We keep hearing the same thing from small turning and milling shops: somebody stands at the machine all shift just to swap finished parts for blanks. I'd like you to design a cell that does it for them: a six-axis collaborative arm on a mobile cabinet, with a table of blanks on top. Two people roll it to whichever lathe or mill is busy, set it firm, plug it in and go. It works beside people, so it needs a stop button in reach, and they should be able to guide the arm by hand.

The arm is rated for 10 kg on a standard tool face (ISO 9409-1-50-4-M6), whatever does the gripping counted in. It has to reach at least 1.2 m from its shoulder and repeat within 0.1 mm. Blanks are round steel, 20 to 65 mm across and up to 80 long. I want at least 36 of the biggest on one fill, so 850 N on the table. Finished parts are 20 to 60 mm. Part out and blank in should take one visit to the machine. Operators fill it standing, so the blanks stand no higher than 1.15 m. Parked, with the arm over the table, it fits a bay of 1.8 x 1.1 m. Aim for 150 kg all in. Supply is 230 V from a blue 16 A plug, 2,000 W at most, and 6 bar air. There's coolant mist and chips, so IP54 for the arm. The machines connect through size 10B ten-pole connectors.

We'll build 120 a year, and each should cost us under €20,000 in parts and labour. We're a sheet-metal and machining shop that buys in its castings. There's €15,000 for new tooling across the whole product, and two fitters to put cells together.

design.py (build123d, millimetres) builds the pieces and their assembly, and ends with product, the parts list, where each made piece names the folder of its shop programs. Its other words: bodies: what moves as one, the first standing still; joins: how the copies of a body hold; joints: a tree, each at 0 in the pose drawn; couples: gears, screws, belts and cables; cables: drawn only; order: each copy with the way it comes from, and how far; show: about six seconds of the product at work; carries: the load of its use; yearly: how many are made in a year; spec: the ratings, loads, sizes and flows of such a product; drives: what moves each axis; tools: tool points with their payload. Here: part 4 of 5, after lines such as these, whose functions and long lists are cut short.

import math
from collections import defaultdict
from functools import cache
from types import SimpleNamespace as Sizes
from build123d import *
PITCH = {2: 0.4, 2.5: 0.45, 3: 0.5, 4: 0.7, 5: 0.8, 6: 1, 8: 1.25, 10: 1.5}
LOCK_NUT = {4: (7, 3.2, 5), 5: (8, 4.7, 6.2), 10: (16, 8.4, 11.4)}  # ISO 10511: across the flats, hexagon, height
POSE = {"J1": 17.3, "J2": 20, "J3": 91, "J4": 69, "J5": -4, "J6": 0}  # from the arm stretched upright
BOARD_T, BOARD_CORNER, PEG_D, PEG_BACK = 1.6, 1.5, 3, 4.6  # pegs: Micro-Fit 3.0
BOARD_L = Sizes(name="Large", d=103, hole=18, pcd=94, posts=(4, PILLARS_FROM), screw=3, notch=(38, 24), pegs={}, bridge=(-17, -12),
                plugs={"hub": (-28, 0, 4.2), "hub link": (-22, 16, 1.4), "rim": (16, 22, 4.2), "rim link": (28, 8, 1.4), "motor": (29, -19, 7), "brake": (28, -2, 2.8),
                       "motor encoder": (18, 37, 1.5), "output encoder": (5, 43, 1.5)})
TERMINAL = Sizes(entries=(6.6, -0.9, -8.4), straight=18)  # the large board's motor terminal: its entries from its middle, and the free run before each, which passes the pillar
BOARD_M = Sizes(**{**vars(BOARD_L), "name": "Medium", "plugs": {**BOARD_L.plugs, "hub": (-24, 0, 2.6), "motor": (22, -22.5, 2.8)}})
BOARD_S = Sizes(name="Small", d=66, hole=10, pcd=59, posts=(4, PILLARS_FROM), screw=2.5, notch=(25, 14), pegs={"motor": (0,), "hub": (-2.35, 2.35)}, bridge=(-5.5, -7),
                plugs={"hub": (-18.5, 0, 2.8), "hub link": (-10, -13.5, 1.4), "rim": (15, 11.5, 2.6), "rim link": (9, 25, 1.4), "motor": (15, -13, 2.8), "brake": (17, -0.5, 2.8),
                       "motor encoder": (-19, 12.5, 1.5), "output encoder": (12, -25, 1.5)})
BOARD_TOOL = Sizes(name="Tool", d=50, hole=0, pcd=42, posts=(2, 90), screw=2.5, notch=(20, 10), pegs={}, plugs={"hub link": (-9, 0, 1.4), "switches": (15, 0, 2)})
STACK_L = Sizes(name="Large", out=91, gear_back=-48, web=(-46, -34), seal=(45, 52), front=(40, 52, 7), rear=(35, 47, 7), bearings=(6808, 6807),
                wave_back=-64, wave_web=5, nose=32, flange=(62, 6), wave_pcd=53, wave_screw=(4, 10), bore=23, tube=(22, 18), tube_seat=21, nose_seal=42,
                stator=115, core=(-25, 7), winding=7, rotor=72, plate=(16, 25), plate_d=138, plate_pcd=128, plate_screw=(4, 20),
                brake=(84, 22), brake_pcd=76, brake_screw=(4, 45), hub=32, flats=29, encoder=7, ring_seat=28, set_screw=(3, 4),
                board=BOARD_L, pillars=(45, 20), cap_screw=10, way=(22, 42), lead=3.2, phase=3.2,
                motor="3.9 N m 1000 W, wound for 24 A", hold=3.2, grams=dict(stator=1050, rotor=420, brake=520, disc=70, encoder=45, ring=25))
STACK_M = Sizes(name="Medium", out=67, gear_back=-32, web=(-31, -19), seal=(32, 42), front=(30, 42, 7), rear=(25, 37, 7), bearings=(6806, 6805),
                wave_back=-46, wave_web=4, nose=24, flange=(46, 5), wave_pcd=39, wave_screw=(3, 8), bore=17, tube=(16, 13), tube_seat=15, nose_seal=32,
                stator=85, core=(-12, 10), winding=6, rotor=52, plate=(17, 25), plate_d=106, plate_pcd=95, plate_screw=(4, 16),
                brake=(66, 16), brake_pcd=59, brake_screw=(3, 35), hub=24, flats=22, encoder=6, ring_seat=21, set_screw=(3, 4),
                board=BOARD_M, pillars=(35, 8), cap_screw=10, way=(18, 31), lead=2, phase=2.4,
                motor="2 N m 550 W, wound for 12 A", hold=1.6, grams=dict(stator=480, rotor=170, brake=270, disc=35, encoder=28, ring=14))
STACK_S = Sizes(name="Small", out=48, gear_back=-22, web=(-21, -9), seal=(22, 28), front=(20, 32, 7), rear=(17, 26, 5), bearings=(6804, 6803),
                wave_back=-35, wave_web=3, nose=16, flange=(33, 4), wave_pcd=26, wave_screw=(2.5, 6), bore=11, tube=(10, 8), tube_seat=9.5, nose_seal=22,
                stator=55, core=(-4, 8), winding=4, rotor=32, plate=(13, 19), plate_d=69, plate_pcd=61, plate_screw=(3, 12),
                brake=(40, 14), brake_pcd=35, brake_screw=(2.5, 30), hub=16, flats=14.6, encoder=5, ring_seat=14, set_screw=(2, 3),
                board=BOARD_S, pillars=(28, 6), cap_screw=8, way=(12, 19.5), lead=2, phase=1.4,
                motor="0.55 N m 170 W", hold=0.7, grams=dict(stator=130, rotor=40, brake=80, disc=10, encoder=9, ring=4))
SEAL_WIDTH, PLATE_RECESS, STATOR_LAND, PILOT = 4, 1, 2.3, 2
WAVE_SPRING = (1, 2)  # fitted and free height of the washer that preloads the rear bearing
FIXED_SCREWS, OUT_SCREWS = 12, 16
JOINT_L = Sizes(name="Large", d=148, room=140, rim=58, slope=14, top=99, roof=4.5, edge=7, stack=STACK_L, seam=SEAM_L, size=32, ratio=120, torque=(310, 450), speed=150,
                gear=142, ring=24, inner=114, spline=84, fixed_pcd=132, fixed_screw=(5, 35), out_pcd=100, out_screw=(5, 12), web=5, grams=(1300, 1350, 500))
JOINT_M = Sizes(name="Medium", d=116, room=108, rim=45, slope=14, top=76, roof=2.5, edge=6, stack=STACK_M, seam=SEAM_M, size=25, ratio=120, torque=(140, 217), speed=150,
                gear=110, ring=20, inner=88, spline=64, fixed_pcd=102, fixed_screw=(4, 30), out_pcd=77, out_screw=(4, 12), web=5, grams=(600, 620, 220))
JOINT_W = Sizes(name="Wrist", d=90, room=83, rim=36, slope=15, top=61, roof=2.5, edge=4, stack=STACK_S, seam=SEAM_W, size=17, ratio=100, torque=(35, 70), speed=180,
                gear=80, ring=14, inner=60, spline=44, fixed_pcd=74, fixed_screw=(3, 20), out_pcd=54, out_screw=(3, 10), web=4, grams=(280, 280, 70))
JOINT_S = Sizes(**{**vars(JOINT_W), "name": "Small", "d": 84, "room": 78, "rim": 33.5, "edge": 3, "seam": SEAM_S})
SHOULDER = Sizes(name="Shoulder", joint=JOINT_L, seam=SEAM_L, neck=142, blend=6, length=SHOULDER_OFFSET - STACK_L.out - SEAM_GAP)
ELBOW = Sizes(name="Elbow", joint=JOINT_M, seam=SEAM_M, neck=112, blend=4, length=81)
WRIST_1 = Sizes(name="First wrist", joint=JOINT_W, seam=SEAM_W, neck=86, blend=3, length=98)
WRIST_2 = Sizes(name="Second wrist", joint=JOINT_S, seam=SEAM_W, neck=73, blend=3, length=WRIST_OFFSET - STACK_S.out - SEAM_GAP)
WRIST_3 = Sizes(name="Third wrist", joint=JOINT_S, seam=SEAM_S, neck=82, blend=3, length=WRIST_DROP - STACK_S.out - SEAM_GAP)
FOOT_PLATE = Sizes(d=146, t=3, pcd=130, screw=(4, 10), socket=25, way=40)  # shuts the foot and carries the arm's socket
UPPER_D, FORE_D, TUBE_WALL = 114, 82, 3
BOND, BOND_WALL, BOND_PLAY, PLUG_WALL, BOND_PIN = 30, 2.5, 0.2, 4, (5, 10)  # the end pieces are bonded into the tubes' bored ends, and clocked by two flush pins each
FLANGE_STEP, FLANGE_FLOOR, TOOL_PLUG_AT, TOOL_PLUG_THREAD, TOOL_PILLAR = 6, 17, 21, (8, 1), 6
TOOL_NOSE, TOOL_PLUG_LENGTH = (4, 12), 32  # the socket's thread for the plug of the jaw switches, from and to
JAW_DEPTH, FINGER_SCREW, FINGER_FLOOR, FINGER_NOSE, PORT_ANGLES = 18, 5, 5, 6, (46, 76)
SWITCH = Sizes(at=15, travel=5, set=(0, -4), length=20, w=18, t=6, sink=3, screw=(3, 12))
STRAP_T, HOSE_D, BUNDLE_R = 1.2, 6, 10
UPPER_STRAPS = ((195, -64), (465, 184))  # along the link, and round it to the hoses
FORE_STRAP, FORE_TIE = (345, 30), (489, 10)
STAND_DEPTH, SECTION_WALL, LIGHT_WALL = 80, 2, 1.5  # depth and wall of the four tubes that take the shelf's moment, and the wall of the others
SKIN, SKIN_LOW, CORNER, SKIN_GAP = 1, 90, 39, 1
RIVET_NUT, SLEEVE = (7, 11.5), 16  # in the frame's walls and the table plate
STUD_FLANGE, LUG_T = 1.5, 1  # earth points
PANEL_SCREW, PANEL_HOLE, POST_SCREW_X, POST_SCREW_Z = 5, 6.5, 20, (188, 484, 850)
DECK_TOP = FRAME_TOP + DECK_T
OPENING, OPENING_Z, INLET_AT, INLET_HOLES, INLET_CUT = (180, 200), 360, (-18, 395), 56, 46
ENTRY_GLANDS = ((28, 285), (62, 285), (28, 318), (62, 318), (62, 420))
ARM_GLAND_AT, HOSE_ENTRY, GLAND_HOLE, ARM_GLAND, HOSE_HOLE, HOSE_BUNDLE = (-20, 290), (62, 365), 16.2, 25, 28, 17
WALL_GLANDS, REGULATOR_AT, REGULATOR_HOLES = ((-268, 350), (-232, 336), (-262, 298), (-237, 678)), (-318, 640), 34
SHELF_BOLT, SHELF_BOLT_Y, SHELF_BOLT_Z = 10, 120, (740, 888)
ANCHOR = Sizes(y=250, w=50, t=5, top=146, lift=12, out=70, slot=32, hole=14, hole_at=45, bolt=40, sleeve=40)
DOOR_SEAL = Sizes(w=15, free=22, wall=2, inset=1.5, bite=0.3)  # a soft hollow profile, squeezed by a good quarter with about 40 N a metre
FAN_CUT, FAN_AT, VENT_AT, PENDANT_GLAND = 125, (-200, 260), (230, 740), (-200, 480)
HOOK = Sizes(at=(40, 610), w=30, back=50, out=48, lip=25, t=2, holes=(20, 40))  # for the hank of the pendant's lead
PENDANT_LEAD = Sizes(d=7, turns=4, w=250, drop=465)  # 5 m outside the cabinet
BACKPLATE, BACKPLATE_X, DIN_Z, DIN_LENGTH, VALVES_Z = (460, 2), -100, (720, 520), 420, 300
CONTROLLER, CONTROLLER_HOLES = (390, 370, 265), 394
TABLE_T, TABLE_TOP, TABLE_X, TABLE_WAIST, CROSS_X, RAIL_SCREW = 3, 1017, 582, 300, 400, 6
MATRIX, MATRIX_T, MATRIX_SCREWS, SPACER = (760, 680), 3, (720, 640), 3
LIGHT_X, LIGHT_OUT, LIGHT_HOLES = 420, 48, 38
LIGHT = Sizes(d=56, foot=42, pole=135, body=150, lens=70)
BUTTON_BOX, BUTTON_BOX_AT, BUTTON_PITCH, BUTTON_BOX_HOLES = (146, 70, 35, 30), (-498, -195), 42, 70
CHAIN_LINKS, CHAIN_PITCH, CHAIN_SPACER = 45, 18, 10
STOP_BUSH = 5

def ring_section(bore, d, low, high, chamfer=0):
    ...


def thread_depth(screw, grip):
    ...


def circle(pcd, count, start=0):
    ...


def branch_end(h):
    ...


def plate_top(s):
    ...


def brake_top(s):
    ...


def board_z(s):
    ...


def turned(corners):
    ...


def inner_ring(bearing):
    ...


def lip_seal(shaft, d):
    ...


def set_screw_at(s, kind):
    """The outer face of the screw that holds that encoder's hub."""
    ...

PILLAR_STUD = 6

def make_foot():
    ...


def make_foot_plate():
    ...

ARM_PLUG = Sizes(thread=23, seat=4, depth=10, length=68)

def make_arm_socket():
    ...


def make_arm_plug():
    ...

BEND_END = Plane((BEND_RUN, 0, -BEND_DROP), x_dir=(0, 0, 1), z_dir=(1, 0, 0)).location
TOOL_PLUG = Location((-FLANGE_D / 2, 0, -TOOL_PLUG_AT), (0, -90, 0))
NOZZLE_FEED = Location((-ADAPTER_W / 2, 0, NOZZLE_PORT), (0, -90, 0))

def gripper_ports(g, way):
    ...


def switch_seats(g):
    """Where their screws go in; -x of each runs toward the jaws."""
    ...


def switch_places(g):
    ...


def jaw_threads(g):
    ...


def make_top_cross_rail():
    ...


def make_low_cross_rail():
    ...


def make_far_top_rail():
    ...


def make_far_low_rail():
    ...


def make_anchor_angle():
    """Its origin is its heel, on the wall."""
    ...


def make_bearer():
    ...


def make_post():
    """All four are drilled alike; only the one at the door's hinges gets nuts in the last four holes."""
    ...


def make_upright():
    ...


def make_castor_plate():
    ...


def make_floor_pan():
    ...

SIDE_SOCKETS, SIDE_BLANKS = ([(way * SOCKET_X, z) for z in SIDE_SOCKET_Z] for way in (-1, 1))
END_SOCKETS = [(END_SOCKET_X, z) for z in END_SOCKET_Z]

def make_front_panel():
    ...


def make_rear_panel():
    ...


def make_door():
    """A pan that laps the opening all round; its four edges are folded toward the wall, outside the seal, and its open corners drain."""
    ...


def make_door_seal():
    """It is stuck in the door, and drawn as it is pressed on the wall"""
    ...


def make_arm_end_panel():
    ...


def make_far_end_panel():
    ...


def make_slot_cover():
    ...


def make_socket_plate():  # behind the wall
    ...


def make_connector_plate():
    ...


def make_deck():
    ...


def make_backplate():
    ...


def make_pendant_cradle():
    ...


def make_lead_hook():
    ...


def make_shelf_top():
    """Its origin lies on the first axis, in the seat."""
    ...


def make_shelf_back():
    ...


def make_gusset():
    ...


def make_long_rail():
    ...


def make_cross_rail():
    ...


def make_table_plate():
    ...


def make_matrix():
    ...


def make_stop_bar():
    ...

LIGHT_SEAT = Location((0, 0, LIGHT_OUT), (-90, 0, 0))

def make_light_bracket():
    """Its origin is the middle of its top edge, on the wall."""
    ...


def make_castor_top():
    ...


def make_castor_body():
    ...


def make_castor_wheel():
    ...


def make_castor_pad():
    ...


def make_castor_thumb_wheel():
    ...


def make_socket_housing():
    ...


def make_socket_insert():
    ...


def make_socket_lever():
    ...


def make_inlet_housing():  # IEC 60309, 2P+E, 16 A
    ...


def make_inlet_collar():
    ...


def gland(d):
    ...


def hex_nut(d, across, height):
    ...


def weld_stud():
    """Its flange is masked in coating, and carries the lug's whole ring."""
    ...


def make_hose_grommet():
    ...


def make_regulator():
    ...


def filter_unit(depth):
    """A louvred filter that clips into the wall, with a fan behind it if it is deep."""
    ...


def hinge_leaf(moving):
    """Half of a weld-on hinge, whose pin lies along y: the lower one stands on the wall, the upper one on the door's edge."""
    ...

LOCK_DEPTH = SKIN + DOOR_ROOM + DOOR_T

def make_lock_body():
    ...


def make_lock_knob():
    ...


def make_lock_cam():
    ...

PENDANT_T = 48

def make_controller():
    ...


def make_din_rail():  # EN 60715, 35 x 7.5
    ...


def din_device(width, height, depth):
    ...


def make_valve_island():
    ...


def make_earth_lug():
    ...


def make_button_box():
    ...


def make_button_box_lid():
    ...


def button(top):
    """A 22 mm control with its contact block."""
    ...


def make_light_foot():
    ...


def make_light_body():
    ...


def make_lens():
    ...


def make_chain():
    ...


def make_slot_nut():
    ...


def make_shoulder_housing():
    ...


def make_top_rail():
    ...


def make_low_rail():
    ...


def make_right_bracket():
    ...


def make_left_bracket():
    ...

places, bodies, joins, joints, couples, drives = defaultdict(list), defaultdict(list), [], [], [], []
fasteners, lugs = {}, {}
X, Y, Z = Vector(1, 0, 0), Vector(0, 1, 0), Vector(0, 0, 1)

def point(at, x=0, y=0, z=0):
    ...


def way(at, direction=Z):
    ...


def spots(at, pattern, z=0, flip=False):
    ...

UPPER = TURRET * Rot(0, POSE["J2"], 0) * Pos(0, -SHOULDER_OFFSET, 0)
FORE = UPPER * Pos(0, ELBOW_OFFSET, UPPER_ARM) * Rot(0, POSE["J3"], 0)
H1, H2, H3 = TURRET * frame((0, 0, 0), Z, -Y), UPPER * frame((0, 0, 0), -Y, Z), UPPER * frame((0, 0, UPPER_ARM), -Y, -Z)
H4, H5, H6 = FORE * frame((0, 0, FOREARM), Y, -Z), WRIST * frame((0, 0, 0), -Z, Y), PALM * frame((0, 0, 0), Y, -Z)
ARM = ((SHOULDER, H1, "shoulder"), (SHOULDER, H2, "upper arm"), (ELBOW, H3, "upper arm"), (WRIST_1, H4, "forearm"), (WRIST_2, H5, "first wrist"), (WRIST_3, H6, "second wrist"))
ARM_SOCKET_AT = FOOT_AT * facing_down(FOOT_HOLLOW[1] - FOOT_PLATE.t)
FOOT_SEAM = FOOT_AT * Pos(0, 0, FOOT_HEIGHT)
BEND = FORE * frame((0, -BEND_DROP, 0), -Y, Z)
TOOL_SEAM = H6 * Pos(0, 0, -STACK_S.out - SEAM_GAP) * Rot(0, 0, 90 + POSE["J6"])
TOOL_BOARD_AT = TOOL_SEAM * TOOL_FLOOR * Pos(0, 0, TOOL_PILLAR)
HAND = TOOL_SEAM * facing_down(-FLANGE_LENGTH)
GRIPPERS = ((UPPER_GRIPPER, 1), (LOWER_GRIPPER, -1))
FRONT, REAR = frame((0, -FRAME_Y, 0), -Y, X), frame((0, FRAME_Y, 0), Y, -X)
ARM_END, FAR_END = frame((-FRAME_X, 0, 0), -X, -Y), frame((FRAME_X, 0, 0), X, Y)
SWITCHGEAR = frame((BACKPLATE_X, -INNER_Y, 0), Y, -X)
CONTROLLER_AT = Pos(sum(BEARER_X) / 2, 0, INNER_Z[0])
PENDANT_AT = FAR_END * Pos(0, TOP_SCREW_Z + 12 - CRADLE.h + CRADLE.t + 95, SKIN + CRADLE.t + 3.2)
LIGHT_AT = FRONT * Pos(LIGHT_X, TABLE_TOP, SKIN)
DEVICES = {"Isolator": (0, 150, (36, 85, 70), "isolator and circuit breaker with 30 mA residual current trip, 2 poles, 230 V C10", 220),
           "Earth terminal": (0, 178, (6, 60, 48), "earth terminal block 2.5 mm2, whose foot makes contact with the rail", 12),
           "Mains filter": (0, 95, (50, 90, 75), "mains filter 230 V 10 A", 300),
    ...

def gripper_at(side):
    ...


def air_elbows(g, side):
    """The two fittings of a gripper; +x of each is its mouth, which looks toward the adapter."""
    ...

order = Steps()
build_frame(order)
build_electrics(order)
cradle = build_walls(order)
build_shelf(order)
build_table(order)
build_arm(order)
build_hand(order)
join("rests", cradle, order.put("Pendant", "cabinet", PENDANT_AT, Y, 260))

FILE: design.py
# ================================================================ cables and hoses
# Rails
#   230 V, 10 A   inlet -> isolator and breaker -> filter -> terminals -> controller and power supply
#   earth         inlet -> its own stud on the frame; a second stud -> earth bar -> controller, supply, mains filter, the upper DIN rail's earth terminal, and a stud on
#                 each panel, the door, deck, floor, connector plate and the bare backplate; the earth bar grips the lower DIN rail; shelf, arm and table are bolted to the frame on masked faces
#   48 V, 30 A    for the motors, 40 A for 2 s: controller -> C32 breaker -> first and second contactor -> soft start and chopper -> arm cable -> the foot's socket ->
#                 from board to board: 4 mm2 and XT60 plugs (30 A, 60 peak) to J3, there a 15 A fuse, then 1.5 mm2 to J6 with XT30 plugs (15 A, 30 peak).
#                 The wrist's tubes pass no plug: there each pole is two wires of 0.75 mm2, whose crimped contacts go singly through tube, encoder and board, and then
#                 latch in the hub's Micro-Fit plug (2 x 8.5 A), as do those of the four-core lead; a release tool frees them to change a lead, encoder or board.
#                 A bridge draws its motor's power, not its phase current; the controller plans each move so that all six together stay within these figures
#   48 V, 2 A     control rail, for brakes, processors and encoders: controller -> fuse -> a delayed contact of the safety relay -> arm cable -> from board to board
#                 in one four-core lead with the CAN pair -> tool board, which ends the CAN line; each board makes its own 9, 5 and 3.3 V from it, behind a damping resistor
#                 A joint comes with its leads threaded in its tube, and their plugs pass the next housing's side hole; the foot's are drawn up J1's tube before its cap goes on.
#   24 V, 5 A     power supply -> terminals -> safety relay, contactor coils, valves, relays, light and fan
#   air, 6 bar    the shop's hose -> regulator and shut-off valve -> valve island -> four hoses to the grippers and one to the nozzle;
#                 the grippers' valves stay where they are at a stop, and a check valve keeps their air
# Loads and inputs
#   motors        the bridge on the joint's own board, three leads, two-way sensors in two of them; phase current at rated torque and for a 2 s peak:
#                 J1 and J2 24 and 33 A (spring terminals), J3 12 and 18 A (MR30 plug), J4 to J6 3.5 and 7 A (Micro-Fit)
#   brakes        a switch on that board, two leads, from the control rail; without it the springs shut them. Nothing bridges the relay's contact, and a board
#                 opens its brake only when it reads 48 V on the motors' bus and its motor has taken up the load
#   hand guiding  while the pendant's enabling switch is held in its middle position, the motors carry the arm's weight and follow the hand at 250 mm/s at most;
#                 let go or pressed through, it stops the arm. Without power the brakes stay shut; a hard push on a link slips them, and they hold again at once
#   encoders      two SSI inputs on that board that bear 5 V, a supply pair and a screened signal lead each. Both are absolute: the motor's gives the rotor's angle as soon as
#                 the control rail is back, with the brake still shut; its offset to the magnets is measured on the bench and kept in the processor
#   jaw switches  tool socket -> four inputs of the tool board, which reports over CAN
#   stop buttons  two channels each, to the safety relay: the box's and the machine's (upper socket of the long wall) directly, the pendant's by the controller's safety board.
#                 The relay tells the controller at once, which brakes the arm on its path; after 0.5 s it opens both contactors and the control rail, whatever the controller does.
#                 The contactors' mirror contacts lie in its reset loop
#   start, reset  the box's cable -> safety relay -> controller; pressure switch and machine sockets -> relay row -> controller
#   light, valves the controller's outputs -> terminals; the fan runs from the terminals' 24 V
cables = []
BLUE_HOSE, BLACK_LEAD, GREY_LEAD = "#1f86d0 plastic", "black rubber", "grey plastic"
BUS, PHASES, PAIR = ("red plastic", "black plastic", "violet plastic"), ("brown plastic", "black plastic", "grey plastic"), ("red plastic", "blue plastic")
SIGNAL, SWITCH_LEADS = (GREY_LEAD, "white plastic"), (BLACK_LEAD, BLACK_LEAD)
MAINS, EARTH = ("brown plastic", "blue plastic"), ("#9ab81c plastic",)


def via(body, at, *stops):
    """Places in a frame; three more numbers, or an axis, give the cable's heading there."""
    out = []
    for x, y, z, *heading in stops:
        heading = Vector(way(at, Vector(*heading))).normalized() if heading else None
        out.append((body, Vector(point(at, x, y, z)), heading))
    return out


def back(stops):
    return [(body, p, heading and -heading) for body, p, heading in stops[::-1]]


def headed(stops):
    def between(k):
        p = [stop[1] for stop in stops[max(k - 1, 0):k + 2]]
        return sum(((b - a).normalized() for a, b in zip(p, p[1:])), Vector()).normalized()

    return [(body, p, heading or between(k)) for k, (body, p, heading) in enumerate(stops)]


def strands(stops, count, radius):
    """That many paths that lie round one."""
    paths, side = [[] for _ in range(count)], Vector(0.3, 0.5, 0.8)
    for body, p, heading in headed(stops):
        side = (side - heading * side.dot(heading)).normalized()
        for k, path in enumerate(paths):
            turn = 2 * math.pi * k / count
            path.append((body, p + (side * math.cos(turn) + heading.cross(side) * math.sin(turn)) * radius, heading))
    return paths


def cable(d, finish, stops):
    cables.append({"d": d, "finish": finish, "through": [[body, [round(v, 1) for v in p], [round(v, 3) for v in heading]] for body, p, heading in headed(stops)]})


def loom(d, finishes, stops):
    count = len(finishes)
    for finish, path in zip(finishes, strands(stops, count, 0.52 * d / math.sin(math.pi / count) if count > 1 else 0)):
        cable(d, finish, path)


# ---------------------------------------------------------------- inside the arm
def plug(s, name):
    """Into that socket of the board."""
    x, y, rise = s.board.plugs[name]
    return (x, y, board_z(s) + BOARD_T + rise, -X)


def lane(s, across, out=0):
    """Up through the board's notch."""
    x = max(s.board.notch[0] + 4.5, s.brake[0] / 2 + 5.5) + out
    return (x, across * s.board.notch[1] / 2, board_z(s) - 1.5, Z)


def wire_joint(h, at, body):
    s, top = h.joint.stack, board_z(h.joint.stack) + BOARD_T
    coil = s.stator / 2 - STATOR_LAND - s.phase

    def rising(y):
        return via(body, at, (coil, y, s.core[1] + s.winding, Z), (coil + 0.5, y, plate_top(s), Z))

    if s is STACK_L:  # each lead rises beside the board, and runs straight into its own entry
        (x, y, z, _), bend, run = plug(s, "motor"), 3.5 * s.phase, TERMINAL.straight
        for k, (finish, entry) in enumerate(zip(PHASES, TERMINAL.entries)):
            cable(s.phase, finish, rising((1 - k) * 1.1 * s.phase) + via(body, at, (x + run + bend, y + entry, z - bend, Z), (x + run, y + entry, z, -X), (x, y + entry, z, -X)))
    else:
        loom(s.phase, PHASES, rising(0) + via(body, at, lane(s, -0.6), plug(s, "motor")))
    loom(1, PAIR, via(body, at, (s.brake[0] / 2, -1, brake_top(s) - 3, X), lane(s, -0.1, -1.5), plug(s, "brake")))
    for k, (name, side) in enumerate((("motor encoder", 1), ("output encoder", -1))):
        x, y, rise = s.board.plugs[name]
        over = (0.75 * s.board.notch[0], 0.62 * y, top + 2 * s.board.plugs["rim"][2] + 1), (x + 5, y, top + rise + 1)
        loom(1.2, SIGNAL, via(body, at, (s.brake[0] / 2, side * 2, brake_top(s) + (k + 0.5) * s.encoder, X), lane(s, side * 0.15, 2), *over, plug(s, name)))


def from_rim(kind, h, at, body):
    """From the board's rim plug, down through its notch, and out along the branch."""
    j, s = h.joint, h.joint.stack
    return back(via(body, at, (h.length + 12, 0, 0, -X), (j.d / 2 + 1, 0, s.way[1] - 1, -1, 0, 0.45), lane(s, 0.55), plug(s, "rim" + kind)))


def from_hub(kind, h, at, body, out_body, seam_at):
    """From the board's hub plug, down the cable tube, in whose length the strands twist."""
    s = h.joint.stack
    bend, over, (x, y, _) = 3.5 * s.lead, board_z(s) + BOARD_T + 4, s.board.plugs["hub" + kind]
    toward = Vector(x + 8, y).normalized()
    return back(via(out_body, seam_at, (0, 0, -h.joint.web - 2, Z)) + via(body, at, (0, 0, over - bend, Z), (bend * toward.X, bend * toward.Y, over, toward), plug(s, "hub" + kind)))


J1, J2, J3, J4, J5, J6 = ARM
for joint in ARM:
    wire_joint(*joint)
ARM_CABLE_END = via("cabinet", ARM_SOCKET_AT, (0, 0, -9, -Z))


def bus_runs(kind):
    """From the foot to J6, into the power plugs or the links."""
    return [ARM_CABLE_END + back(from_hub(kind, *J1, "cabinet", FOOT_SEAM)),
            from_rim(kind, *J1)[:-1] + back(from_hub(kind, *J2, "shoulder", H1 * branch_end(SHOULDER))),
            from_rim(kind, *J2) + back(from_rim(kind, *J3)),
            from_hub(kind, *J3, "forearm", BEND) + via("forearm", BEND * BEND_END, (0, 0, -25, Z)) + back(from_rim(kind, *J4)),
            from_hub(kind, *J4, "first wrist", H5 * branch_end(WRIST_2)) + back(from_rim(kind, *J5)[:-1]),
            from_hub(kind, *J5, "second wrist", H6 * branch_end(WRIST_3)) + back(from_rim(kind, *J6)[:-1])]


for d, power, control in zip([STACK_L.lead] * 3 + [STACK_S.lead] * 3, bus_runs(""), bus_runs(" link")):
    for finish, path in zip(BUS, strands(power, 3, 0.6 * d)[:2] + strands(control, 3, 0.6 * d)[2:]):
        cable(d, finish, path)
TOOL_PLUGS = {name: via("hand", TOOL_BOARD_AT, (x, y, BOARD_T + rise, -X)) for name, (x, y, rise) in BOARD_TOOL.plugs.items()}
loom(STACK_S.lead, BUS[2:], from_hub(" link", *J6, "hand", TOOL_SEAM) + TOOL_PLUGS["hub link"])
loom(1.8, SIGNAL, via("hand", TOOL_SEAM * TOOL_PLUG, (0, 0, -9, -Z)) + TOOL_PLUGS["switches"])

# ---------------------------------------------------------------- along the arm
for g, side in GRIPPERS:
    near, far = (gripper_at(side) * seat for seat in switch_places(g))
    socket = via("hand", TOOL_SEAM * TOOL_PLUG, (0, 0, TOOL_NOSE[0] + TOOL_PLUG_LENGTH + 5, -Z), (0, 0, TOOL_NOSE[1], -Z))
    loom(1.4, SWITCH_LEADS, via("hand", near, (0, -side * 8.9, 3, -Y * side)) + via("hand", HAND, (-g.base / 2 - 12, side * 38, 12), (-84, side * 16, -16)) + socket)
    loom(1.4, SWITCH_LEADS, via("hand", far, (0, side * 8.9, 3, Y * side))
          + via("hand", HAND, (g.base / 2 - 2, side * 40, 14), (0, side * 42, -8), (-52, side * 36, -16), (-84, side * 16, -24)) + socket)


def under_strap(body, link, d, z, turn, lean=0):
    return via(body, link * Location((0, 0, z), turn), (d / 2 + BUNDLE_R, 0, 0, 0, lean, 1))


HOSE_RING = 5.3
HOSE_TIES = {3: 4, 4: 4, 7: 4, 8: 4, -1: 28}  # four cable ties and a wrap of tape round the bundle: place along its run, and width
HOSE_RUN = (via("cabinet", Location(), (-740, -160, 794), (-680, -211, 895)) + via("upper arm", UPPER, (72, -58, -71), (98, -45, 10), (80, -45, 100))
            + under_strap("upper arm", UPPER, UPPER_D, *UPPER_STRAPS[0], -0.1) + under_strap("upper arm", UPPER, UPPER_D + 4, 320, -120, -0.55)
            + under_strap("upper arm", UPPER, UPPER_D, *UPPER_STRAPS[1], -0.1) + via("upper arm", UPPER, (-104, 84, 566)) + via("forearm", FORE, (68, 22, 20), (50, 26, 200))
            + under_strap("forearm", FORE, FORE_D, *FORE_STRAP) + under_strap("forearm", FORE, FORE_D, *FORE_TIE) + via("forearm", FORE, (102, -4, 564)))
VALVE_FACE = SWITCHGEAR * Pos(0, VALVES_Z, BACKPLATE[1])
WALL_RUN = (via("cabinet", ARM_END, (*HOSE_ENTRY, -60, Z), (*HOSE_ENTRY, 4, Z))
            + via("cabinet", Location(), (-668, -150, 392), (-674, -212, 480), (-670, -180, 596), (-690, -7, 605), (-770, 5, 668)))
HOSE_ENDS = [(elbow, side, k) for g, side in GRIPPERS for k, elbow in enumerate(air_elbows(g, side))] + [(HAND * NOZZLE_FEED * Rot(0, 0, 180), 0, 0)]
NOZZLE_LOOP = (via("cabinet", ARM_END, (*WALL_GLANDS[2], -50, Z), (*WALL_GLANDS[2], 30, Z)) + via("cabinet", Location(), (-780, 235, 325), (-772, 70, 500), (-770, -100, 700)))
for n, ((elbow, side, k), run) in enumerate(zip(HOSE_ENDS, strands(WALL_RUN + HOSE_RUN, len(HOSE_ENDS), HOSE_RING))):
    valve = via("cabinet", VALVE_FACE, (30 - 20 * (n // 2) - 20 * (n == 4), 12 - 24 * k, 54, Z))
    loop = via("forearm", FORE, (222 + 4 * n, -52 - 9 * n, 588 - 6 * n))
    y = side * (17 - 7 * k)
    wrist = via("hand", HAND, (-58 - 6 * k, y + 6, -112 + 9 * n))
    along = via("hand", HAND, (-56 - 7 * k, y + 4 * side + 11 * (not side), -24, Z)) + (via("hand", HAND, (-62 - 5 * k, y * 0.5, 48 + 22 * k)) if side else [])
    cable(HOSE_D, BLUE_HOSE, valve + (run if side else NOZZLE_LOOP + run[len(WALL_RUN):]) + loop + wrist + along + via("hand", elbow, (19, 0, 9, -X), (6, 0, 9, -X)))
for k, width in HOSE_TIES.items():
    body, p, heading = headed(WALL_RUN + HOSE_RUN)[k]
    cable(2 * HOSE_RING + HOSE_D + 1.5, "black plastic", [(body, p + heading * end * width / 2, heading) for end in (-1, 1)])


# ---------------------------------------------------------------- round the cabinet
def room(*stops):
    return via("cabinet", Location(), *stops)


def inward(wall, spot, outside=32):
    """Through a gland."""
    return via("cabinet", wall, (*spot, outside, -Z), (*spot, -22, -Z))


def terminal(name, along, side):
    """Out of a device on the rails: 1 upward, -1 downward."""
    row, x, (_, height, depth), *_ = DEVICES[name]
    return via("cabinet", SWITCHGEAR, (x + along, DIN_Z[row] + side * height / 2, BACKPLATE[1] + depth / 2 - 6, Y * side))


def port(y, z):
    """Out of the controller's plug field."""
    return via("cabinet", CONTROLLER_AT, (-CONTROLLER[0] / 2, y, z, -X), (-CONTROLLER[0] / 2 - 30, y, z, -X))


def link(d, finishes, start, end, *between):
    loom(d, finishes, start + room(*between) + back(end))


ARM_SPLIT = room((-120, -120, 330, X))
cable(14, BLACK_LEAD, back(ARM_SPLIT) + back(inward(ARM_END, ARM_GLAND_AT, 45)) + room((-755, -75, 150), (-810, -20, 100), (-815, 95, 230), (-800, 65, 470), (-772, 12, 760))
      + via("cabinet", ARM_SOCKET_AT, (0, 0, ARM_PLUG.seat + ARM_PLUG.length, -Z), (0, 0, ARM_PLUG.seat + ARM_PLUG.depth, -Z)))
link(4, BUS[:1], port(-150, 220), terminal("Bus breaker", 0, -1), (85, -260, 390))
link(4, BUS[:1], terminal("Bus breaker", 0, 1), terminal("First contactor", -10, 1), (50, -300, 600), (20, -262, 660), (10, -262, 770), (0, -300, 800))
link(4, BUS[:1], terminal("First contactor", -10, -1), terminal("Second contactor", 10, -1), (12, -330, 655))
link(4, BUS[:1], terminal("Second contactor", 10, 1), terminal("Brake chopper", 10, 1), (54, -322, 815))
link(4, BUS[1:2], port(-120, 220), terminal("Brake chopper", -14, -1), (108, -260, 480))
link(4, BUS[:2], terminal("Brake chopper", 4, -1), ARM_SPLIT, (60, -260, 600), (-20, -200, 420), (-60, -130, 340))
link(4, BUS[2:], port(-90, 220), ARM_SPLIT)
link(2, BUS[:1], port(-60, 220), terminal("Terminal row", -75, -1), (0, -170, 400), (-80, -300, 440))
link(2, BUS[:1], terminal("Terminal row", -15, 1), terminal("Safety relay", 16, -1), (-125, -335, 610))
link(2, BUS[:1], terminal("Safety relay", -16, -1), ARM_SPLIT, (-50, -250, 600), (-50, -170, 400), (-70, -125, 340))
link(1.6, SIGNAL[:1], terminal("Safety relay", -14, 1), terminal("First contactor", 18, 1), (-45, -322, 790))
link(1.6, SIGNAL[:1], terminal("First contactor", -19, 1), terminal("Second contactor", 19, 1), (12, -330, 778))
link(1.6, SIGNAL[:1], terminal("Second contactor", -19, 1), terminal("Safety relay", 14, 1), (-15, -335, 845))

INLET_BACK = via("cabinet", ARM_END, (*INLET_AT, -14, -Z))
link(3.2, MAINS, INLET_BACK, terminal("Isolator", 0, 1), (-480, -40, 450), (-330, -270, 760), (-275, -325, 800))
link(3.2, MAINS, terminal("Isolator", 0, -1), terminal("Mains filter", 0, -1), (-222, -335, 648))
link(3.2, MAINS + EARTH, terminal("Mains filter", 0, 1), terminal("Terminal row", 65, 1), (-200, -280, 790), (-225, -280, 640))
link(3.2, MAINS + EARTH, terminal("Terminal row", 65, -1), port(-60, 40), (-200, -270, 420), (-40, -120, 200))
link(2.6, MAINS + EARTH, terminal("Terminal row", 45, 1), terminal("Power supply", 8, -1))


def lug(name):
    return via(*lugs[name], (16, 0, 2.2, 1, 0, 0.3))


link(3.2, EARTH, via("cabinet", ARM_END, (INLET_AT[0], INLET_AT[1] - 12, -14, -Z)), lug("inlet"), (-400, -60, 220), (60, -280, 160))
link(3.2, EARTH, terminal("Terminal row", 30, -1), lug("earth bar"), (-195, -290, 420), (-120, -270, 210), (70, -250, 180))
link(3.2, EARTH, terminal("Earth terminal", 0, -1), terminal("Terminal row", 72, 1), (-268, -350, 625))
link(3.2, EARTH, lug("backplate"), terminal("Terminal row", 78, -1), (-303, -350, 520), (-278, -349, 462))
for name, along, side, *between in (("front", 76, -1, (-350, -335, 450), (-275, -315, 440)), ("arm end", 70, -1, (-560, -262, 470), (-300, -300, 425)),
                                    ("connectors", 58, -1, (-560, -60, 450), (-480, -90, 440), (-290, -275, 410)), ("floor", 52, -1, (-320, -280, 160), (-235, -300, 380)),
                                    ("deck", 76, 1, (-368, -280, 900), (-340, -275, 850), (-300, -300, 640)), ("rear", 56, 1, (400, 345, 845), (200, 250, 860), (-180, -190, 845), (-255, -255, 660)),
                                    ("far end", -10, -1, (560, -345, 500), (200, -300, 440), (-130, -300, 435))):
    link(2.6, EARTH, lug(name), terminal("Terminal row", along, side), *between)
# The door's earth lead hangs in a loop of 380; the wide open door takes 220 of it
link(2.6, EARTH, lug("door"), lug("rear"), (426, 398, 670), (392, 372, 628), (356, 362, 680), (348, 372, 790))

link(2, PAIR, terminal("Power supply", -8, -1), terminal("Terminal row", 0, 1))
link(2, PAIR, terminal("Terminal row", -25, 1), terminal("Safety relay", 0, -1))
link(2, PAIR, terminal("Terminal row", -60, 1), terminal("Relay row", 35, 1), (-78, -340, 595))
link(2, PAIR, terminal("Safety relay", -4, 1), terminal("First contactor", 12, 1), (-46, -322, 800))
link(2, PAIR, terminal("Safety relay", 4, 1), terminal("Second contactor", -12, 1), (-10, -322, 830))
link(6, (GREY_LEAD,), terminal("Terminal row", -40, -1), via("cabinet", VALVE_FACE, (45, 35, 11, Y)))
link(8, (GREY_LEAD,), terminal("Relay row", -35, -1), port(-90, 120), (50, -260, 380))
link(6, (GREY_LEAD,), terminal("Terminal row", -55, -1), port(-125, 160), (-95, -265, 410), (30, -190, 330))
link(6, (GREY_LEAD,), terminal("Safety relay", 6, -1), port(-90, 180), (-50, -250, 600), (40, -150, 380))

link(2, PAIR, terminal("Terminal row", -70, -1), via("cabinet", FAR_END, (FAN_AT[0], FAN_AT[1] + 59, SKIN - 55, -Z)), (-20, -250, 430), (480, -230, 420))
for n, (wall, spot) in enumerate([(FRONT, s) for s in SIDE_SOCKETS] + [(ARM_END, s) for s in END_SOCKETS[1:]]):
    link(8, (GREY_LEAD,), via("cabinet", wall, (*spot, -11, -Z), (*spot, -50, -Z)), terminal("Safety relay", 10, -1) if spot == SIDE_SOCKETS[1] else terminal("Relay row", 20 - 18 * n, 1), (-90 + 8 * n, -215, 600 + 10 * n))

BOX_GLAND = via("cabinet", Pos(*BUTTON_BOX_AT, DECK_TOP + 20), (BUTTON_PITCH - 4, 0, 7, -1, 0, -0.6), (0, 0, 0, -X), (-BUTTON_BOX[0] / 2 - 24, 0, 0, -X))
link(7, (BLACK_LEAD,), BOX_GLAND + room((-645, -180, 905), (-664, -135, 800), (-668, -110, 630), (-682, -85, 470)) + inward(ARM_END, ENTRY_GLANDS[4]),
     terminal("Safety relay", -6, -1), (-300, -180, 520), (-100, -280, 610))
link(6, (BLACK_LEAD,), via("cabinet", LIGHT_AT * LIGHT_SEAT, (0, 0, LIGHT.pole + 6, -Z), (0, 0, -10, -Z)) + room((472, -462, 890), (452, -475, 785)) + inward(FRONT, SIDE_BLANKS[1]),
     terminal("Terminal row", -50, 1), (200, -240, 660), (-60, -270, 615))


def hung_turn(k):
    """Over the hook and once round, from the outermost turn toward the wall."""
    lead, (x, y) = PENDANT_LEAD, HOOK.at
    top, z = y + HOOK.t + lead.d / 2 + 0.5, SKIN + HOOK.out - (k + 1) * (lead.d + 2)
    return via("cabinet", FAR_END, (x - HOOK.w / 2, top, z, X), (x + HOOK.w / 2, top, z, X), (x + 0.36 * lead.w, y - 0.2 * lead.drop, z), (x + lead.w / 2, y - 0.7 * lead.drop, z - 2, -Y),
               (x, y - lead.drop, z - 4, -X), (x - lead.w / 2, y - 0.7 * lead.drop, z - 6, Y), (x - 0.36 * lead.w, y - 0.2 * lead.drop, z - 8))


PENDANT_HANK = [stop for k in range(PENDANT_LEAD.turns) for stop in hung_turn(k)][:-2]
link(PENDANT_LEAD.d, (BLACK_LEAD,), via("cabinet", PENDANT_AT, (-125, -50, PENDANT_T / 2, -X)) + room((665, -175, 680), (675, -110, 600), (672, -30, 605)) + PENDANT_HANK
     + room((640, -105, 250), (690, -165, 370), (705, -195, 455)) + inward(FAR_END, PENDANT_GLAND), port(-30, 180), (300, -140, 460), (60, -60, 400))

# The spare lengths of the air line, the pressure switch's lead and the machine link hang in loops, tied to the arm cable
REGULATOR = ARM_END * Pos(*REGULATOR_AT, SKIN + 26)


def hank(n):
    """Down from under the shelf, and in at an entry gland."""
    return (room((-765 - 8 * n, 75 - 14 * n, 740), (-780 - 8 * n, 100 - 16 * n, 440), (-765 - 10 * n, 40 - 20 * n, 170 + 10 * n), (-745 - 12 * n, -65 - 18 * n, 95 + 22 * n),
                 (-712 - 8 * n, -100 - 12 * n, 225 + 16 * n)) + inward(ARM_END, ENTRY_GLANDS[n]))


link(10, (BLACK_LEAD,), via("cabinet", REGULATOR, (14, 0, 0, X), (45, 0, 0, X)) + room((-705, 190, 720), (-745, 115, 800)) + hank(0), via("cabinet", VALVE_FACE, (62, 18, 11, X)), (-330, -230, 300))
link(6, (BLACK_LEAD,), via("cabinet", REGULATOR, (0, 0, 36, Z)) + room((-730, 280, 660), (-760, 170, 790), (-772, 105, 815)) + hank(1), terminal("Relay row", 30, -1), (-260, -200, 380))
for n, (gland_at, sweep, spot) in enumerate(((WALL_GLANDS[0], [(-715, 235, 400), (-745, 160, 640)], END_SOCKETS[0]), (WALL_GLANDS[1], [(-760, 150, 440), (-825, 125, 670)], None)), 2):
    start = via("cabinet", ARM_END, (*spot, -11, -Z), (*spot, -60, -Z)) + room((-480, 60, 335)) if spot else port(0, 120) + room((-300, 190, 300))
    link(8, (BLACK_LEAD,), start + back(inward(ARM_END, gland_at)) + room(*sweep, (-800 - 12 * (n - 2), 112, 820)) + hank(n), terminal("Relay row", 35 - 12 * n, -1), (-260, -180, 350 + 10 * n))
link(6, (BLACK_LEAD,), via("cabinet", REGULATOR, (24, 14, 10, X)) + room((-690, 255, 670)) + inward(ARM_END, WALL_GLANDS[3]), terminal("Terminal row", 15, 1), (-330, -100, 650), (-200, -290, 610))

LOWER_JAWS, UPPER_JAWS = ([f"{name} jaw {k}" for k in (1, 2, 3)] for name in ("lower", "upper"))


def axes(*angles):
    return dict(zip(POSE, angles))


show = [{"move": {**axes(1.6, -1.8, 7.1, -5.3, 0, 0), **dict.fromkeys(LOWER_JAWS, 10)}, "seconds": 0.5},
        {"move": axes(1.6, 5.7, 13.4, -19.1, 0, 0), "seconds": 0.6},
        {"move": dict.fromkeys(LOWER_JAWS, 8), "seconds": 0.3},
        {"move": axes(1.6, -1.8, 7.1, -5.3, 0, 0), "seconds": 0.6},
        {"move": axes(-93, 23, -24, 1, -4, -90), "seconds": 1.3},
        {"move": dict.fromkeys(UPPER_JAWS, -3), "seconds": 0.3},
        {"move": {"J4": -35, "J5": 65, "J6": 0}, "seconds": 0.7},
        {"move": {"J4": 1, "J5": -4, "J6": 90}, "seconds": 0.7},
        {"move": dict.fromkeys(LOWER_JAWS, 10), "seconds": 0.3},
        {"move": {**axes(0, 0, 0, 0, 0, 0), **dict.fromkeys(LOWER_JAWS + UPPER_JAWS, 0)}, "seconds": 1.3}]
# ================================================================ what each piece is
RED, BLACK, PANEL_RED, ALUMINIUM, STEEL = "#c8102e paint", "#16171a paint", "#cc0a1e paint", "aluminium", "zinc steel"
pieces = {}


def made(name, material, finish):
    pieces[name] = {"folder": name.lower().replace(" ", "_"), "material": material, "finish": finish}


def bought(name, what, material, finish, grams, threads=(), **more):
    pieces[name] = {"bought": what, "material": material, "finish": finish, "grams": grams, **({"threads": list(threads)} if threads else {}), **more}


def thread(d, start, end, male=False, pitch=0):
    return {"male": male, "d": d, "pitch": pitch or PITCH[d], "from": list(start), "to": list(end)}


def tapped_at(d, where, z, depth):
    return [thread(d, point(at), point(at, z=depth)) for at in spots(Location(), where, z)]


for h in (SHOULDER, ELBOW, WRIST_1, WRIST_2, WRIST_3):
    made(f"{h.name} housing", "aluminium A356", RED)
for j in (JOINT_L, JOINT_M, JOINT_W, JOINT_S):
    made(f"{j.name} cap", "PA12", "#1b1d22 plastic")
    made(f"{j.name} gasket", "foam", "black rubber")  # closed-cell NBR; like all rubber on the cell it bears cutting oil
    made(f"{j.name} band", "rubber NBR", "black rubber")
    made(f"{j.name} output flange", "aluminium 7075-T6", ALUMINIUM)
    gear = f"strain wave reducer size {j.size}, {j.ratio}:1, high torque, hollow, with sealed crossed roller bearing {j.gear} across"
    bought(f"{j.name} flexspline", gear, "steel", "steel", j.grams[0])
    bought(f"{j.name} circular spline", gear, "steel", "steel", j.grams[1], tapped_at(j.out_screw[0], circle(j.out_pcd, OUT_SCREWS), 1 - j.stack.out, thread_depth(j.out_screw, j.web)))
    bought(f"{j.name} wave generator", gear, "steel", "steel", j.grams[2])
for s in (STACK_L, STACK_M, STACK_S):
    made(f"{s.name} rotor shaft", "alloy steel 42CrMo4", "blackened steel")
    made(f"{s.name} brake plate", "aluminium 6061-T6", ALUMINIUM)
    made(f"{s.name} cable tube", "aluminium 6061-T6", ALUMINIUM)
    made(f"{s.name} rotor sleeve", "aluminium 6061-T6", ALUMINIUM)
    bought(f"{s.name} wave spring", f"bearing preload washer for a bore of {s.rear[1]}, free height {WAVE_SPRING[1]}, {2 * s.rear[0]} N at {WAVE_SPRING[0]}", "spring steel", "blackened steel", 1)
    bought(f"{s.name} edge ring", f"rubber cable bush for a bore of {s.tube[1]}", "rubber NBR", "black rubber", round(0.02 * s.tube[0], 1))
    motor, brake = f"frameless servo motor {s.stator} mm, 48 V, {s.motor}", f"spring-applied brake {s.brake[0]} mm, 48 V, {s.hold} N m"
    bought(f"{s.name} stator", motor, "steel", "copper", s.grams["stator"])
    bought(f"{s.name} rotor", motor, "steel", "steel", s.grams["rotor"])
    bought(f"{s.name} brake", brake, "steel", "blackened steel", s.grams["brake"])
    bought(f"{s.name} brake disc", brake, "steel", "steel", s.grams["disc"])
    for kind, what in (("motor", f"absolute single-turn kit encoder 5 V, 17 bits, SSI, hub {s.ring_seat} with set screw"),
                       ("output", f"absolute hollow-shaft encoder 5 V, 20 bits, on its own ball bearing, hub {s.tube_seat} with set screw")):
        seat = set_screw_at(s, kind)
        bought(f"{s.name} {kind} encoder", what, "aluminium", "dark green paint", s.grams["encoder"])
        bought(f"{s.name} {kind} encoder ring", what, "steel", "steel", s.grams["ring"], [thread(s.set_screw[0], point(seat), point(seat, z=-s.set_screw[1]))])
    for kind, (shaft, d) in (("lip", s.seal), ("nose", (s.nose, s.nose_seal))):
        bought(f"{s.name} {kind} seal", f"lip seal {shaft}x{d}x{SEAL_WIDTH} NBR", "rubber NBR", "black rubber", shaft // 8)
    for number, sizes in zip(s.bearings, (s.front, s.rear)):
        for ring, share in (("Inner", 0.4), ("Outer", 0.6)):
            if number <= 6805:
                pieces[f"{ring} ring {number}"] = {"bought": f"BEARING {number}"}
            else:
                bought(f"{ring} ring {number}", "ball bearing {}-2RS C3 {}x{}x{}".format(number, *sizes), "steel", "steel", round(share * 0.8 * sizes[0]))
    for length in s.pillars:
        d = s.board.screw
        bought(f"Pillar M{d}x{length}", f"hexagon pillar M{d} x {length}, male and female", "brass", "brass", round(0.018 * d * d * length, 1),
               [thread(d, (0, 0, 0), (0, 0, -PILLAR_STUD), True), thread(d, (0, 0, length), (0, 0, length - min(length - 1, 7)))])
for b in (BOARD_L, BOARD_M, BOARD_S):
    made(f"{b.name} drive board", "FR4", "green")
made("Tool board", "FR4", "green")
for names, material, finish in (
        (("Foot", "Tool flange"), "aluminium 6061-T6", "#15161b paint"), (("Adapter",), "aluminium 6061-T6", "#161c30 paint"),
        (("Upper arm root", "Upper arm tube", "Upper arm head", "Forearm tube", "Forearm head"), "aluminium 6061-T6", RED), (("Forearm bend",), "aluminium A356", RED),
        (("Upper finger", "Lower finger"), "steel C45", "blackened steel"),
        (("Top rail", "Low rail", "Top cross rail", "Low cross rail", "Far top rail", "Far low rail", "Bearer", "Post", "Upright", "Castor plate"), "mild steel S235", PANEL_RED),
        (("Front panel", "Rear panel", "Arm end panel", "Far end panel", "Door"), "steel DC01", PANEL_RED), (("Floor pan",), "aluminium 5052-H32", ALUMINIUM),
        (("Connector plate", "Pendant cradle"), "steel DC01", BLACK), (("Deck",), "aluminium 5052-H32", BLACK),
        (("Shelf top", "Shelf back", "Gusset", "Right bracket", "Left bracket", "Anchor angle"), "mild steel S235", BLACK), (("Light bracket",), "structural steel S355", BLACK),
        (("Heat bridge",), "aluminium 6061-T6", ALUMINIUM), (("Foot plate", "Socket plate", "Backplate", "Table plate", "Matrix"), "aluminium 5052-H32", ALUMINIUM), (("Long rail", "Cross rail"), "aluminium 6063-T6", ALUMINIUM),
        (("Stop bar",), "mild steel S235", STEEL), (("Slot cover",), "aluminium 5052-H32", BLACK), (("Lead hook",), "steel DC01", BLACK)):
    for name in names:
        made(name, material, finish)
for g, side in GRIPPERS:
    what = f"three-jaw centric gripper size {g.size} with double-acting air cylinder, 6 bar"
    bought(f"{g.name} gripper", what, "aluminium", "#b9ab92 paint", g.grams[0], tapped_at(5, gripper_ports(g, side), 0, -5.5) + tapped_at(SWITCH.screw[0], switch_seats(g), 0, -8))
    bought(f"{g.name} jaw", what, "steel", "blackened steel", g.grams[1], tapped_at(FINGER_SCREW, jaw_threads(g), g.height + 1, -10))
CASTOR, SOCKET = "levelling castor, wheel 50, rubber pad, 250 kg", "heavy-duty connector size 10B, 10 poles, bulkhead housing with lever"
INLET, STATION = "appliance connector IEC 60309 2P+E 230 V 16 A, angled, with lid", "control station 24 V: start, reset and two-channel emergency stop"
CONNECTOR = "circular connector M23, keyed, two contacts of 40 A for 4 mm2 and four for signals"
TOWER, WELD_HINGE, LOCK = "stack light 24 V 6 W, three colours with buzzer", "weld-on hinge 80 mm, drop-shaped, pin 8", "quarter-turn cam lock with detent and key"
for name, what, material, finish, grams, *threads in (
        ("Castor top", CASTOR, "steel", STEEL, 200), ("Castor body", CASTOR, "aluminium", "#e4e0d2 paint", 380), ("Castor wheel", CASTOR, "PA6", "black plastic", 60),
        ("Castor pad", CASTOR, "steel", "blackened steel", 110), ("Castor thumb wheel", CASTOR, "PA6", "#8a2a18 plastic", 20),
        ("Socket housing", SOCKET, "aluminium", "#55544f paint", 90), ("Socket insert", SOCKET, "PC", "#dcd8cc plastic", 55), ("Socket lever", SOCKET, "steel", "#9a9c9a paint", 25),
        ("Inlet housing", INLET, "PA6", "#2c2e30 plastic", 110), ("Inlet collar", INLET, "PA6", "#1f62b8 plastic", 50),
        ("Button box", STATION, "ABS", "black plastic", 90, *tapped_at(4, [(k * BUTTON_BOX_HOLES / 2, 0) for k in (-1, 1)], 0, 9)),
        ("Button box lid", STATION, "ABS", "#dcd8c4 plastic", 70), ("Start button", STATION, "PA6", "white plastic", 35), ("Reset button", STATION, "PA6", "black plastic", 35),
        ("Stop button", STATION, "PA6", "#c4142c plastic", 55),
        ("Light foot", TOWER, "aluminium", "#2c2e32 paint", 60, *tapped_at(4, circle(LIGHT_HOLES, 3, 90), 0, 7)), ("Light pole", TOWER, "aluminium", ALUMINIUM, 30),
        ("Light body", TOWER, "ABS", "#dddcd2 plastic", 150), ("Green lens", TOWER, "PC", "#009a5c plastic", 50), ("Amber lens", TOWER, "PC", "#f08c0a plastic", 50),
        ("Red lens", TOWER, "PC", "#d0103a plastic", 50), ("Light cap", TOWER, "ABS", "#dddcd2 plastic", 10),
        ("Hinge pin leaf", WELD_HINGE, "steel", PANEL_RED, 65), ("Hinge eye leaf", WELD_HINGE, "steel", PANEL_RED, 43),
        ("Door seal", f"self-adhesive hollow sealing profile {DOOR_SEAL.w} x {DOOR_SEAL.free}, NBR sponge, ends glued", "rubber NBR", "black rubber", 200),
        ("Lock body", LOCK, "zinc", "chrome", 35, thread(22, (0, 0, 0), (0, 0, -13), True, 1.5)), ("Lock knob", LOCK, "zinc", "chrome", 35, thread(5, (0, 0, -LOCK_DEPTH - 2.8), (0, 0, 9.2 - LOCK_DEPTH))),
        ("Lock nut", "thin nut M22x1.5", "steel", STEEL, 8, thread(22, (0, 0, 0), (0, 0, 4), False, 1.5)), ("Lock cam", "flat cam 38 with ramp, square 8", "steel", STEEL, 20),
        ("Jaw switch", "reed switch 5 to 30 V in a slotted holder", "PA6", "black plastic", 5),
        ("Controller", "robot controller 230 V 2000 W: computer, safety and I/O board, 48 V supply, brake chopper", "steel", "dark grey paint", 15000),
        ("Pendant", "teach pendant 24 V with emergency stop, three-position enabling switch and a lead of 5 m", "ABS", "dark grey plastic", 1500),
        ("Filter fan", "filter fan 24 V 5 W, IP54", "ABS", "light grey plastic", 350), ("Exhaust filter", "exhaust filter, IP54", "ABS", "light grey plastic", 120),
        ("Regulator", "air filter regulator, 10 bar, push-in ports for 10 mm, with gauge, pressure switch and 24 V shut-off valve", "aluminium", "#8e9090 paint", 350,
         *tapped_at(4, [(k * REGULATOR_HOLES / 2, 0) for k in (-1, 1)], 0, 10)),
        ("Valve island", "valve island 24 V with check valve: three bistable 5/2 valves (grippers, machine door) and one 3/2 valve", "aluminium", ALUMINIUM, 600),
        ("DIN rail", f"DIN rail 35 x 7.5 x {DIN_LENGTH}", "steel", STEEL, 140),
        ("Earth lug", "ring terminal M5 for 2.5 mm2", "copper", "tin", 1), ("Hose grommet", f"grommet for a hole of {HOSE_HOLE}, bore {HOSE_BUNDLE}", "rubber NBR", "black rubber", 4),
        ("Gland M25", "cable gland M25x1.5", "PA6", "black plastic", 18, thread(25, (0, 0, 0), (0, 0, -8), True, 1.5)),
        ("Gland nut M25", "gland lock nut M25x1.5", "PA6", "black plastic", 3, thread(25, (0, 0, 0), (0, 0, 5), False, 1.5)),
        ("Gland nut M16", "gland lock nut M16x1.5", "PA6", "black plastic", 2, thread(16, (0, 0, 0), (0, 0, 5), False, 1.5)),
        ("Rivet nut", "blind rivet nut M5, knurled, with reduced head", "steel", STEEL, 1.5, thread(PANEL_SCREW, (0, 0, -1), (0, 0, -RIVET_NUT[1]))),
        ("Steel weld stud", "earthing weld stud M5x10 with flange 13", "steel", "copper", 3, thread(5, (0, 0, 10), (0, 0, STUD_FLANGE), True)),
        ("Aluminium weld stud", "earthing weld stud M5x10 with flange 13, AlMg3", "aluminium", ALUMINIUM, 1, thread(5, (0, 0, 10), (0, 0, STUD_FLANGE), True)),
        ("Sleeve", "spacer 16 x 11 x 78", "mild steel S235", PANEL_RED, 65),
        ("Short sleeve", f"round coupling nut M10, {SLEEVE} x {ANCHOR.sleeve}", "mild steel S235", PANEL_RED, 42, thread(SHELF_BOLT, (0, 0, 0), (0, 0, ANCHOR.sleeve))),
        ("Arm socket", CONNECTOR + ": panel socket M25 with plug-ended leads", "brass", "nickel", 60, thread(FOOT_PLATE.socket, (0, 0, 0), (0, 0, -9), True, 1.5),
         thread(ARM_PLUG.thread, (0, 0, ARM_PLUG.seat + ARM_PLUG.depth), (0, 0, ARM_PLUG.seat - 1), True, 1)),
        ("Arm plug", CONNECTOR + ": cable plug", "brass", "nickel", 120, thread(ARM_PLUG.thread, (0, 0, 0), (0, 0, ARM_PLUG.depth), False, 1)),
        ("Thermal pad", "thermal gap pad 5 W/mK, 2 thick, pressed to 1.5, self-adhesive", "rubber", "grey rubber", 2),
        ("Chain", "chain, links 2 x 22", "steel", STEEL, 65), ("Chain spacer", "spacer 10 x 5.3 x 10", "steel", STEEL, 4), ("Stop bush", "spacer 16 x 5.3 x 5", "steel", STEEL, 7),
        ("Spacer", "spacer 12 x 6.4 x 3", "aluminium", ALUMINIUM, 1), ("Slot nut", "slot nut M6 for slot 8", "steel", STEEL, 16, thread(RAIL_SCREW, (0, 0, -0.5), (0, 0, -10))),
        ("Air elbow", "push-in elbow M5 for 6 mm tube", "brass", "nickel", 8, thread(5, (0, 0, 0), (0, 0, -4), True)),
        ("Nozzle", "blow nozzle M5, bore 2", "brass", "nickel", 3, thread(5, (0, 0, 0), (0, 0, -5), True)),
        ("Tool socket", "panel socket M8x1, 8 poles, 30 V", "brass", "nickel", 7, thread(TOOL_PLUG_THREAD[0], (0, 0, 0), (0, 0, -9), True, TOOL_PLUG_THREAD[1]),
         thread(TOOL_PLUG_THREAD[0], (0, 0, TOOL_NOSE[1]), (0, 0, TOOL_NOSE[0] - 1), True, TOOL_PLUG_THREAD[1])),
        ("Tool plug", "cable plug M8x1, 8 poles, 30 V", "brass", "nickel", 12, thread(TOOL_PLUG_THREAD[0], (0, 0, 0), (0, 0, TOOL_NOSE[1] - TOOL_NOSE[0]), False, TOOL_PLUG_THREAD[1])),
        ("Upper arm strap", "hook-and-loop strap 25 mm", "fabric", "#4b4c52 fabric", 8), ("Forearm strap", "hook-and-loop strap 20 mm", "fabric", "#6b5d55 fabric", 5),
        ("Forearm tie", "hook-and-loop strap 8 mm", "fabric", "black fabric", 2)):
    bought(name, what, material, finish, grams, threads)
for name, (*_, what, grams) in DEVICES.items():
    bought(name, what, "PC", "light grey plastic", grams)
for name, (kind, d, length) in fasteners.items():
    standard = {"Cap screw": "ISO4762", "Button screw": "ISO7380", "Cover screw": "ISO7380", "Sunk screw": "ISO10642", "Set screw": "ISO4026"}[kind]
    pieces[name] = {"bought": f"{standard} M{d}x{length}", "finish": STEEL if kind == "Button screw" else "blackened steel"}
pieces.update({name: {"bought": "ISO2338 " + name.split()[1]} for name in places if name.startswith("Dowel")})
pieces["Dowel {}x{}".format(*BOND_PIN)]["finish"] = RED  # filled and painted over
pieces.update({"Washer M10": {"bought": "ISO7089 M10"}, **{f"Lock nut M{d}": {"bought": f"ISO10511 M{d}"} for d in LOCK_NUT}, "Gland M16": {"bought": "GLAND M16", "finish": "black plastic"}})


def copies(name, piece):
    return [at * piece for at in places[name]]


if __name__ == "__main__":
    assembly = Compound(children=[
        *copies("Low rail", make_low_rail()),  # Low rail
        *copies("Low cross rail", make_low_cross_rail()),  # Low cross rail
        *copies("Bearer", make_bearer()),  # Bearer
        *copies("Castor plate", make_castor_plate()),  # Castor plate
        *copies("Post", make_post()),  # Post
        *copies("Upright", make_upright()),  # Upright
        *copies("Top rail", make_top_rail()),  # Top rail
        *copies("Top cross rail", make_top_cross_rail()),  # Top cross rail
        *copies("Far low rail", make_far_low_rail()),  # Far low rail
        *copies("Far top rail", make_far_top_rail()),  # Far top rail
        *copies("Sleeve", turned(ring_section(11, SLEEVE, 0, STAND_DEPTH - SECTION_WALL))),  # Sleeve
        *copies("Short sleeve", turned(ring_section(SHELF_BOLT, SLEEVE, 0, ANCHOR.sleeve))),  # Short sleeve
        *copies("Anchor angle", make_anchor_angle()),  # Anchor angle
        *copies("Rivet nut", turned(ring_section(PANEL_SCREW, RIVET_NUT[0], -RIVET_NUT[1], 0))),  # Rivet nut
        *copies("Floor pan", make_floor_pan()),  # Floor pan
        *copies("Aluminium weld stud", weld_stud()),  # Aluminium weld stud
        *copies("Earth lug", make_earth_lug()),  # Earth lug
        *copies("Castor thumb wheel", make_castor_thumb_wheel()),  # Castor thumb wheel
        *copies("Castor pad", make_castor_pad()),  # Castor pad
        *copies("Castor top", make_castor_top()),  # Castor top
        *copies("Castor body", make_castor_body()),  # Castor body
        *copies("Castor wheel", make_castor_wheel()),  # Castor wheel
        *copies("Controller", make_controller()),  # Controller
        *copies("Backplate", make_backplate()),  # Backplate
        *copies("DIN rail", make_din_rail()),  # DIN rail
        *copies("Isolator", din_device(*DEVICES["Isolator"][2])),  # Isolator
        *copies("Earth terminal", din_device(*DEVICES["Earth terminal"][2])),  # Earth terminal
        *copies("Mains filter", din_device(*DEVICES["Mains filter"][2])),  # Mains filter
        *copies("Power supply", din_device(*DEVICES["Power supply"][2])),  # Power supply
        *copies("Safety relay", din_device(*DEVICES["Safety relay"][2])),  # Safety relay
        *copies("First contactor", din_device(*DEVICES["First contactor"][2])),  # First contactor
        *copies("Second contactor", din_device(*DEVICES["Second contactor"][2])),  # Second contactor
        *copies("Brake chopper", din_device(*DEVICES["Brake chopper"][2])),  # Brake chopper
        *copies("Bus breaker", din_device(*DEVICES["Bus breaker"][2])),  # Bus breaker
        *copies("Terminal row", din_device(*DEVICES["Terminal row"][2])),  # Terminal row
        *copies("Relay row", din_device(*DEVICES["Relay row"][2])),  # Relay row
        *copies("Valve island", make_valve_island()),  # Valve island
        *copies("Arm end panel", make_arm_end_panel()),  # Arm end panel
        *copies("Slot cover", make_slot_cover()),  # Slot cover
        *copies("Steel weld stud", weld_stud()),  # Steel weld stud
        *copies("Socket plate", make_socket_plate()),  # Socket plate
        *copies("Socket housing", make_socket_housing()),  # Socket housing
        *copies("Socket insert", make_socket_insert()),  # Socket insert
        *copies("Socket lever", make_socket_lever()),  # Socket lever
        *copies("Connector plate", make_connector_plate()),  # Connector plate
        *copies("Gland M16", gland(16)),  # Gland M16
        *copies("Gland nut M16", hex_nut(16, 22, 5)),  # Gland nut M16
        *copies("Gland M25", gland(ARM_GLAND)),  # Gland M25
        *copies("Gland nut M25", hex_nut(ARM_GLAND, 32, 5)),  # Gland nut M25
        *copies("Hose grommet", make_hose_grommet()),  # Hose grommet
        *copies("Inlet housing", make_inlet_housing()),  # Inlet housing
        *copies("Inlet collar", make_inlet_collar()),  # Inlet collar
        *copies("Regulator", make_regulator()),  # Regulator
        *copies("Far end panel", make_far_end_panel()),  # Far end panel
        *copies("Filter fan", filter_unit(55)),  # Filter fan
        *copies("Exhaust filter", filter_unit(16)),  # Exhaust filter
        *copies("Chain spacer", turned(ring_section(5.3, 10, 0, CHAIN_SPACER))),  # Chain spacer
        *copies("Chain", make_chain()),  # Chain
        *copies("Pendant cradle", make_pendant_cradle()),  # Pendant cradle
        *copies("Lead hook", make_lead_hook()),  # Lead hook
        *copies("Front panel", make_front_panel()),  # Front panel
        *copies("Rear panel", make_rear_panel()),  # Rear panel
        *copies("Door", make_door()),  # Door
        *copies("Door seal", make_door_seal()),  # Door seal
        *copies("Hinge pin leaf", hinge_leaf(moving=False)),  # Hinge pin leaf
        *copies("Hinge eye leaf", hinge_leaf(moving=True)),  # Hinge eye leaf
        *copies("Lock body", make_lock_body()),  # Lock body
        *copies("Lock knob", make_lock_knob()),  # Lock knob
        *copies("Lock nut", hex_nut(22, 27, 4)),  # Lock nut
        *copies("Lock cam", make_lock_cam()),  # Lock cam
        *copies("Shelf top", make_shelf_top()),  # Shelf top
        *copies("Shelf back", make_shelf_back()),  # Shelf back
        *copies("Gusset", make_gusset()),  # Gusset
        *copies("Deck", make_deck()),  # Deck
        *copies("Start button", button([(29, 8, 1), (23, 8), (23, 10, 1), (0, 10)])),  # Start button
        *copies("Reset button", button([(29, 12, 1), (23, 12), (23, 14, 1), (0, 14)])),  # Reset button
        *copies("Stop button", button([(29, 12), (38, 18), (38, 29, -4), (0, 30)])),  # Stop button
        *copies("Button box", make_button_box()),  # Button box
        *copies("Button box lid", make_button_box_lid()),  # Button box lid
        *copies("Right bracket", make_right_bracket()),  # Right bracket
        *copies("Left bracket", make_left_bracket()),  # Left bracket
        *copies("Table plate", make_table_plate()),  # Table plate
        *copies("Long rail", make_long_rail()),  # Long rail
        *copies("Slot nut", make_slot_nut()),  # Slot nut
        *copies("Cross rail", make_cross_rail()),  # Cross rail
        *copies("Stop bar", make_stop_bar()),  # Stop bar
        *copies("Stop bush", turned(ring_section(5.3, 16, 0, STOP_BUSH))),  # Stop bush
        *copies("Spacer", turned(ring_section(6.4, 12, 0, SPACER))),  # Spacer
        *copies("Matrix", make_matrix()),  # Matrix
        *copies("Light bracket", make_light_bracket()),  # Light bracket
        *copies("Light foot", make_light_foot()),  # Light foot
        *copies("Light pole", turned(ring_section(14, 18, 0, LIGHT.pole - 6))),  # Light pole
        *copies("Light body", make_light_body()),  # Light body
        *copies("Green lens", make_lens()),  # Green lens
        *copies("Amber lens", make_lens()),  # Amber lens
        *copies("Red lens", make_lens()),  # Red lens
        *copies("Light cap", turned([(0, 0), (LIGHT.d, 0), (LIGHT.d, 8, -3), (0, 8)])),  # Light cap
        *copies("Foot", make_foot()),  # Foot
        *copies("Foot plate", make_foot_plate()),  # Foot plate
        *copies("Arm socket", make_arm_socket()),  # Arm socket
        *copies("Arm plug", make_arm_plug()),  # Arm plug
        *copies("Shoulder housing", make_shoulder_housing()),  # Shoulder housing
        *copies("Large lip seal", lip_seal(*STACK_L.seal)),  # Large lip seal
        *copies("Inner ring 6808", inner_ring(STACK_L.front)),  # Inner ring 6808
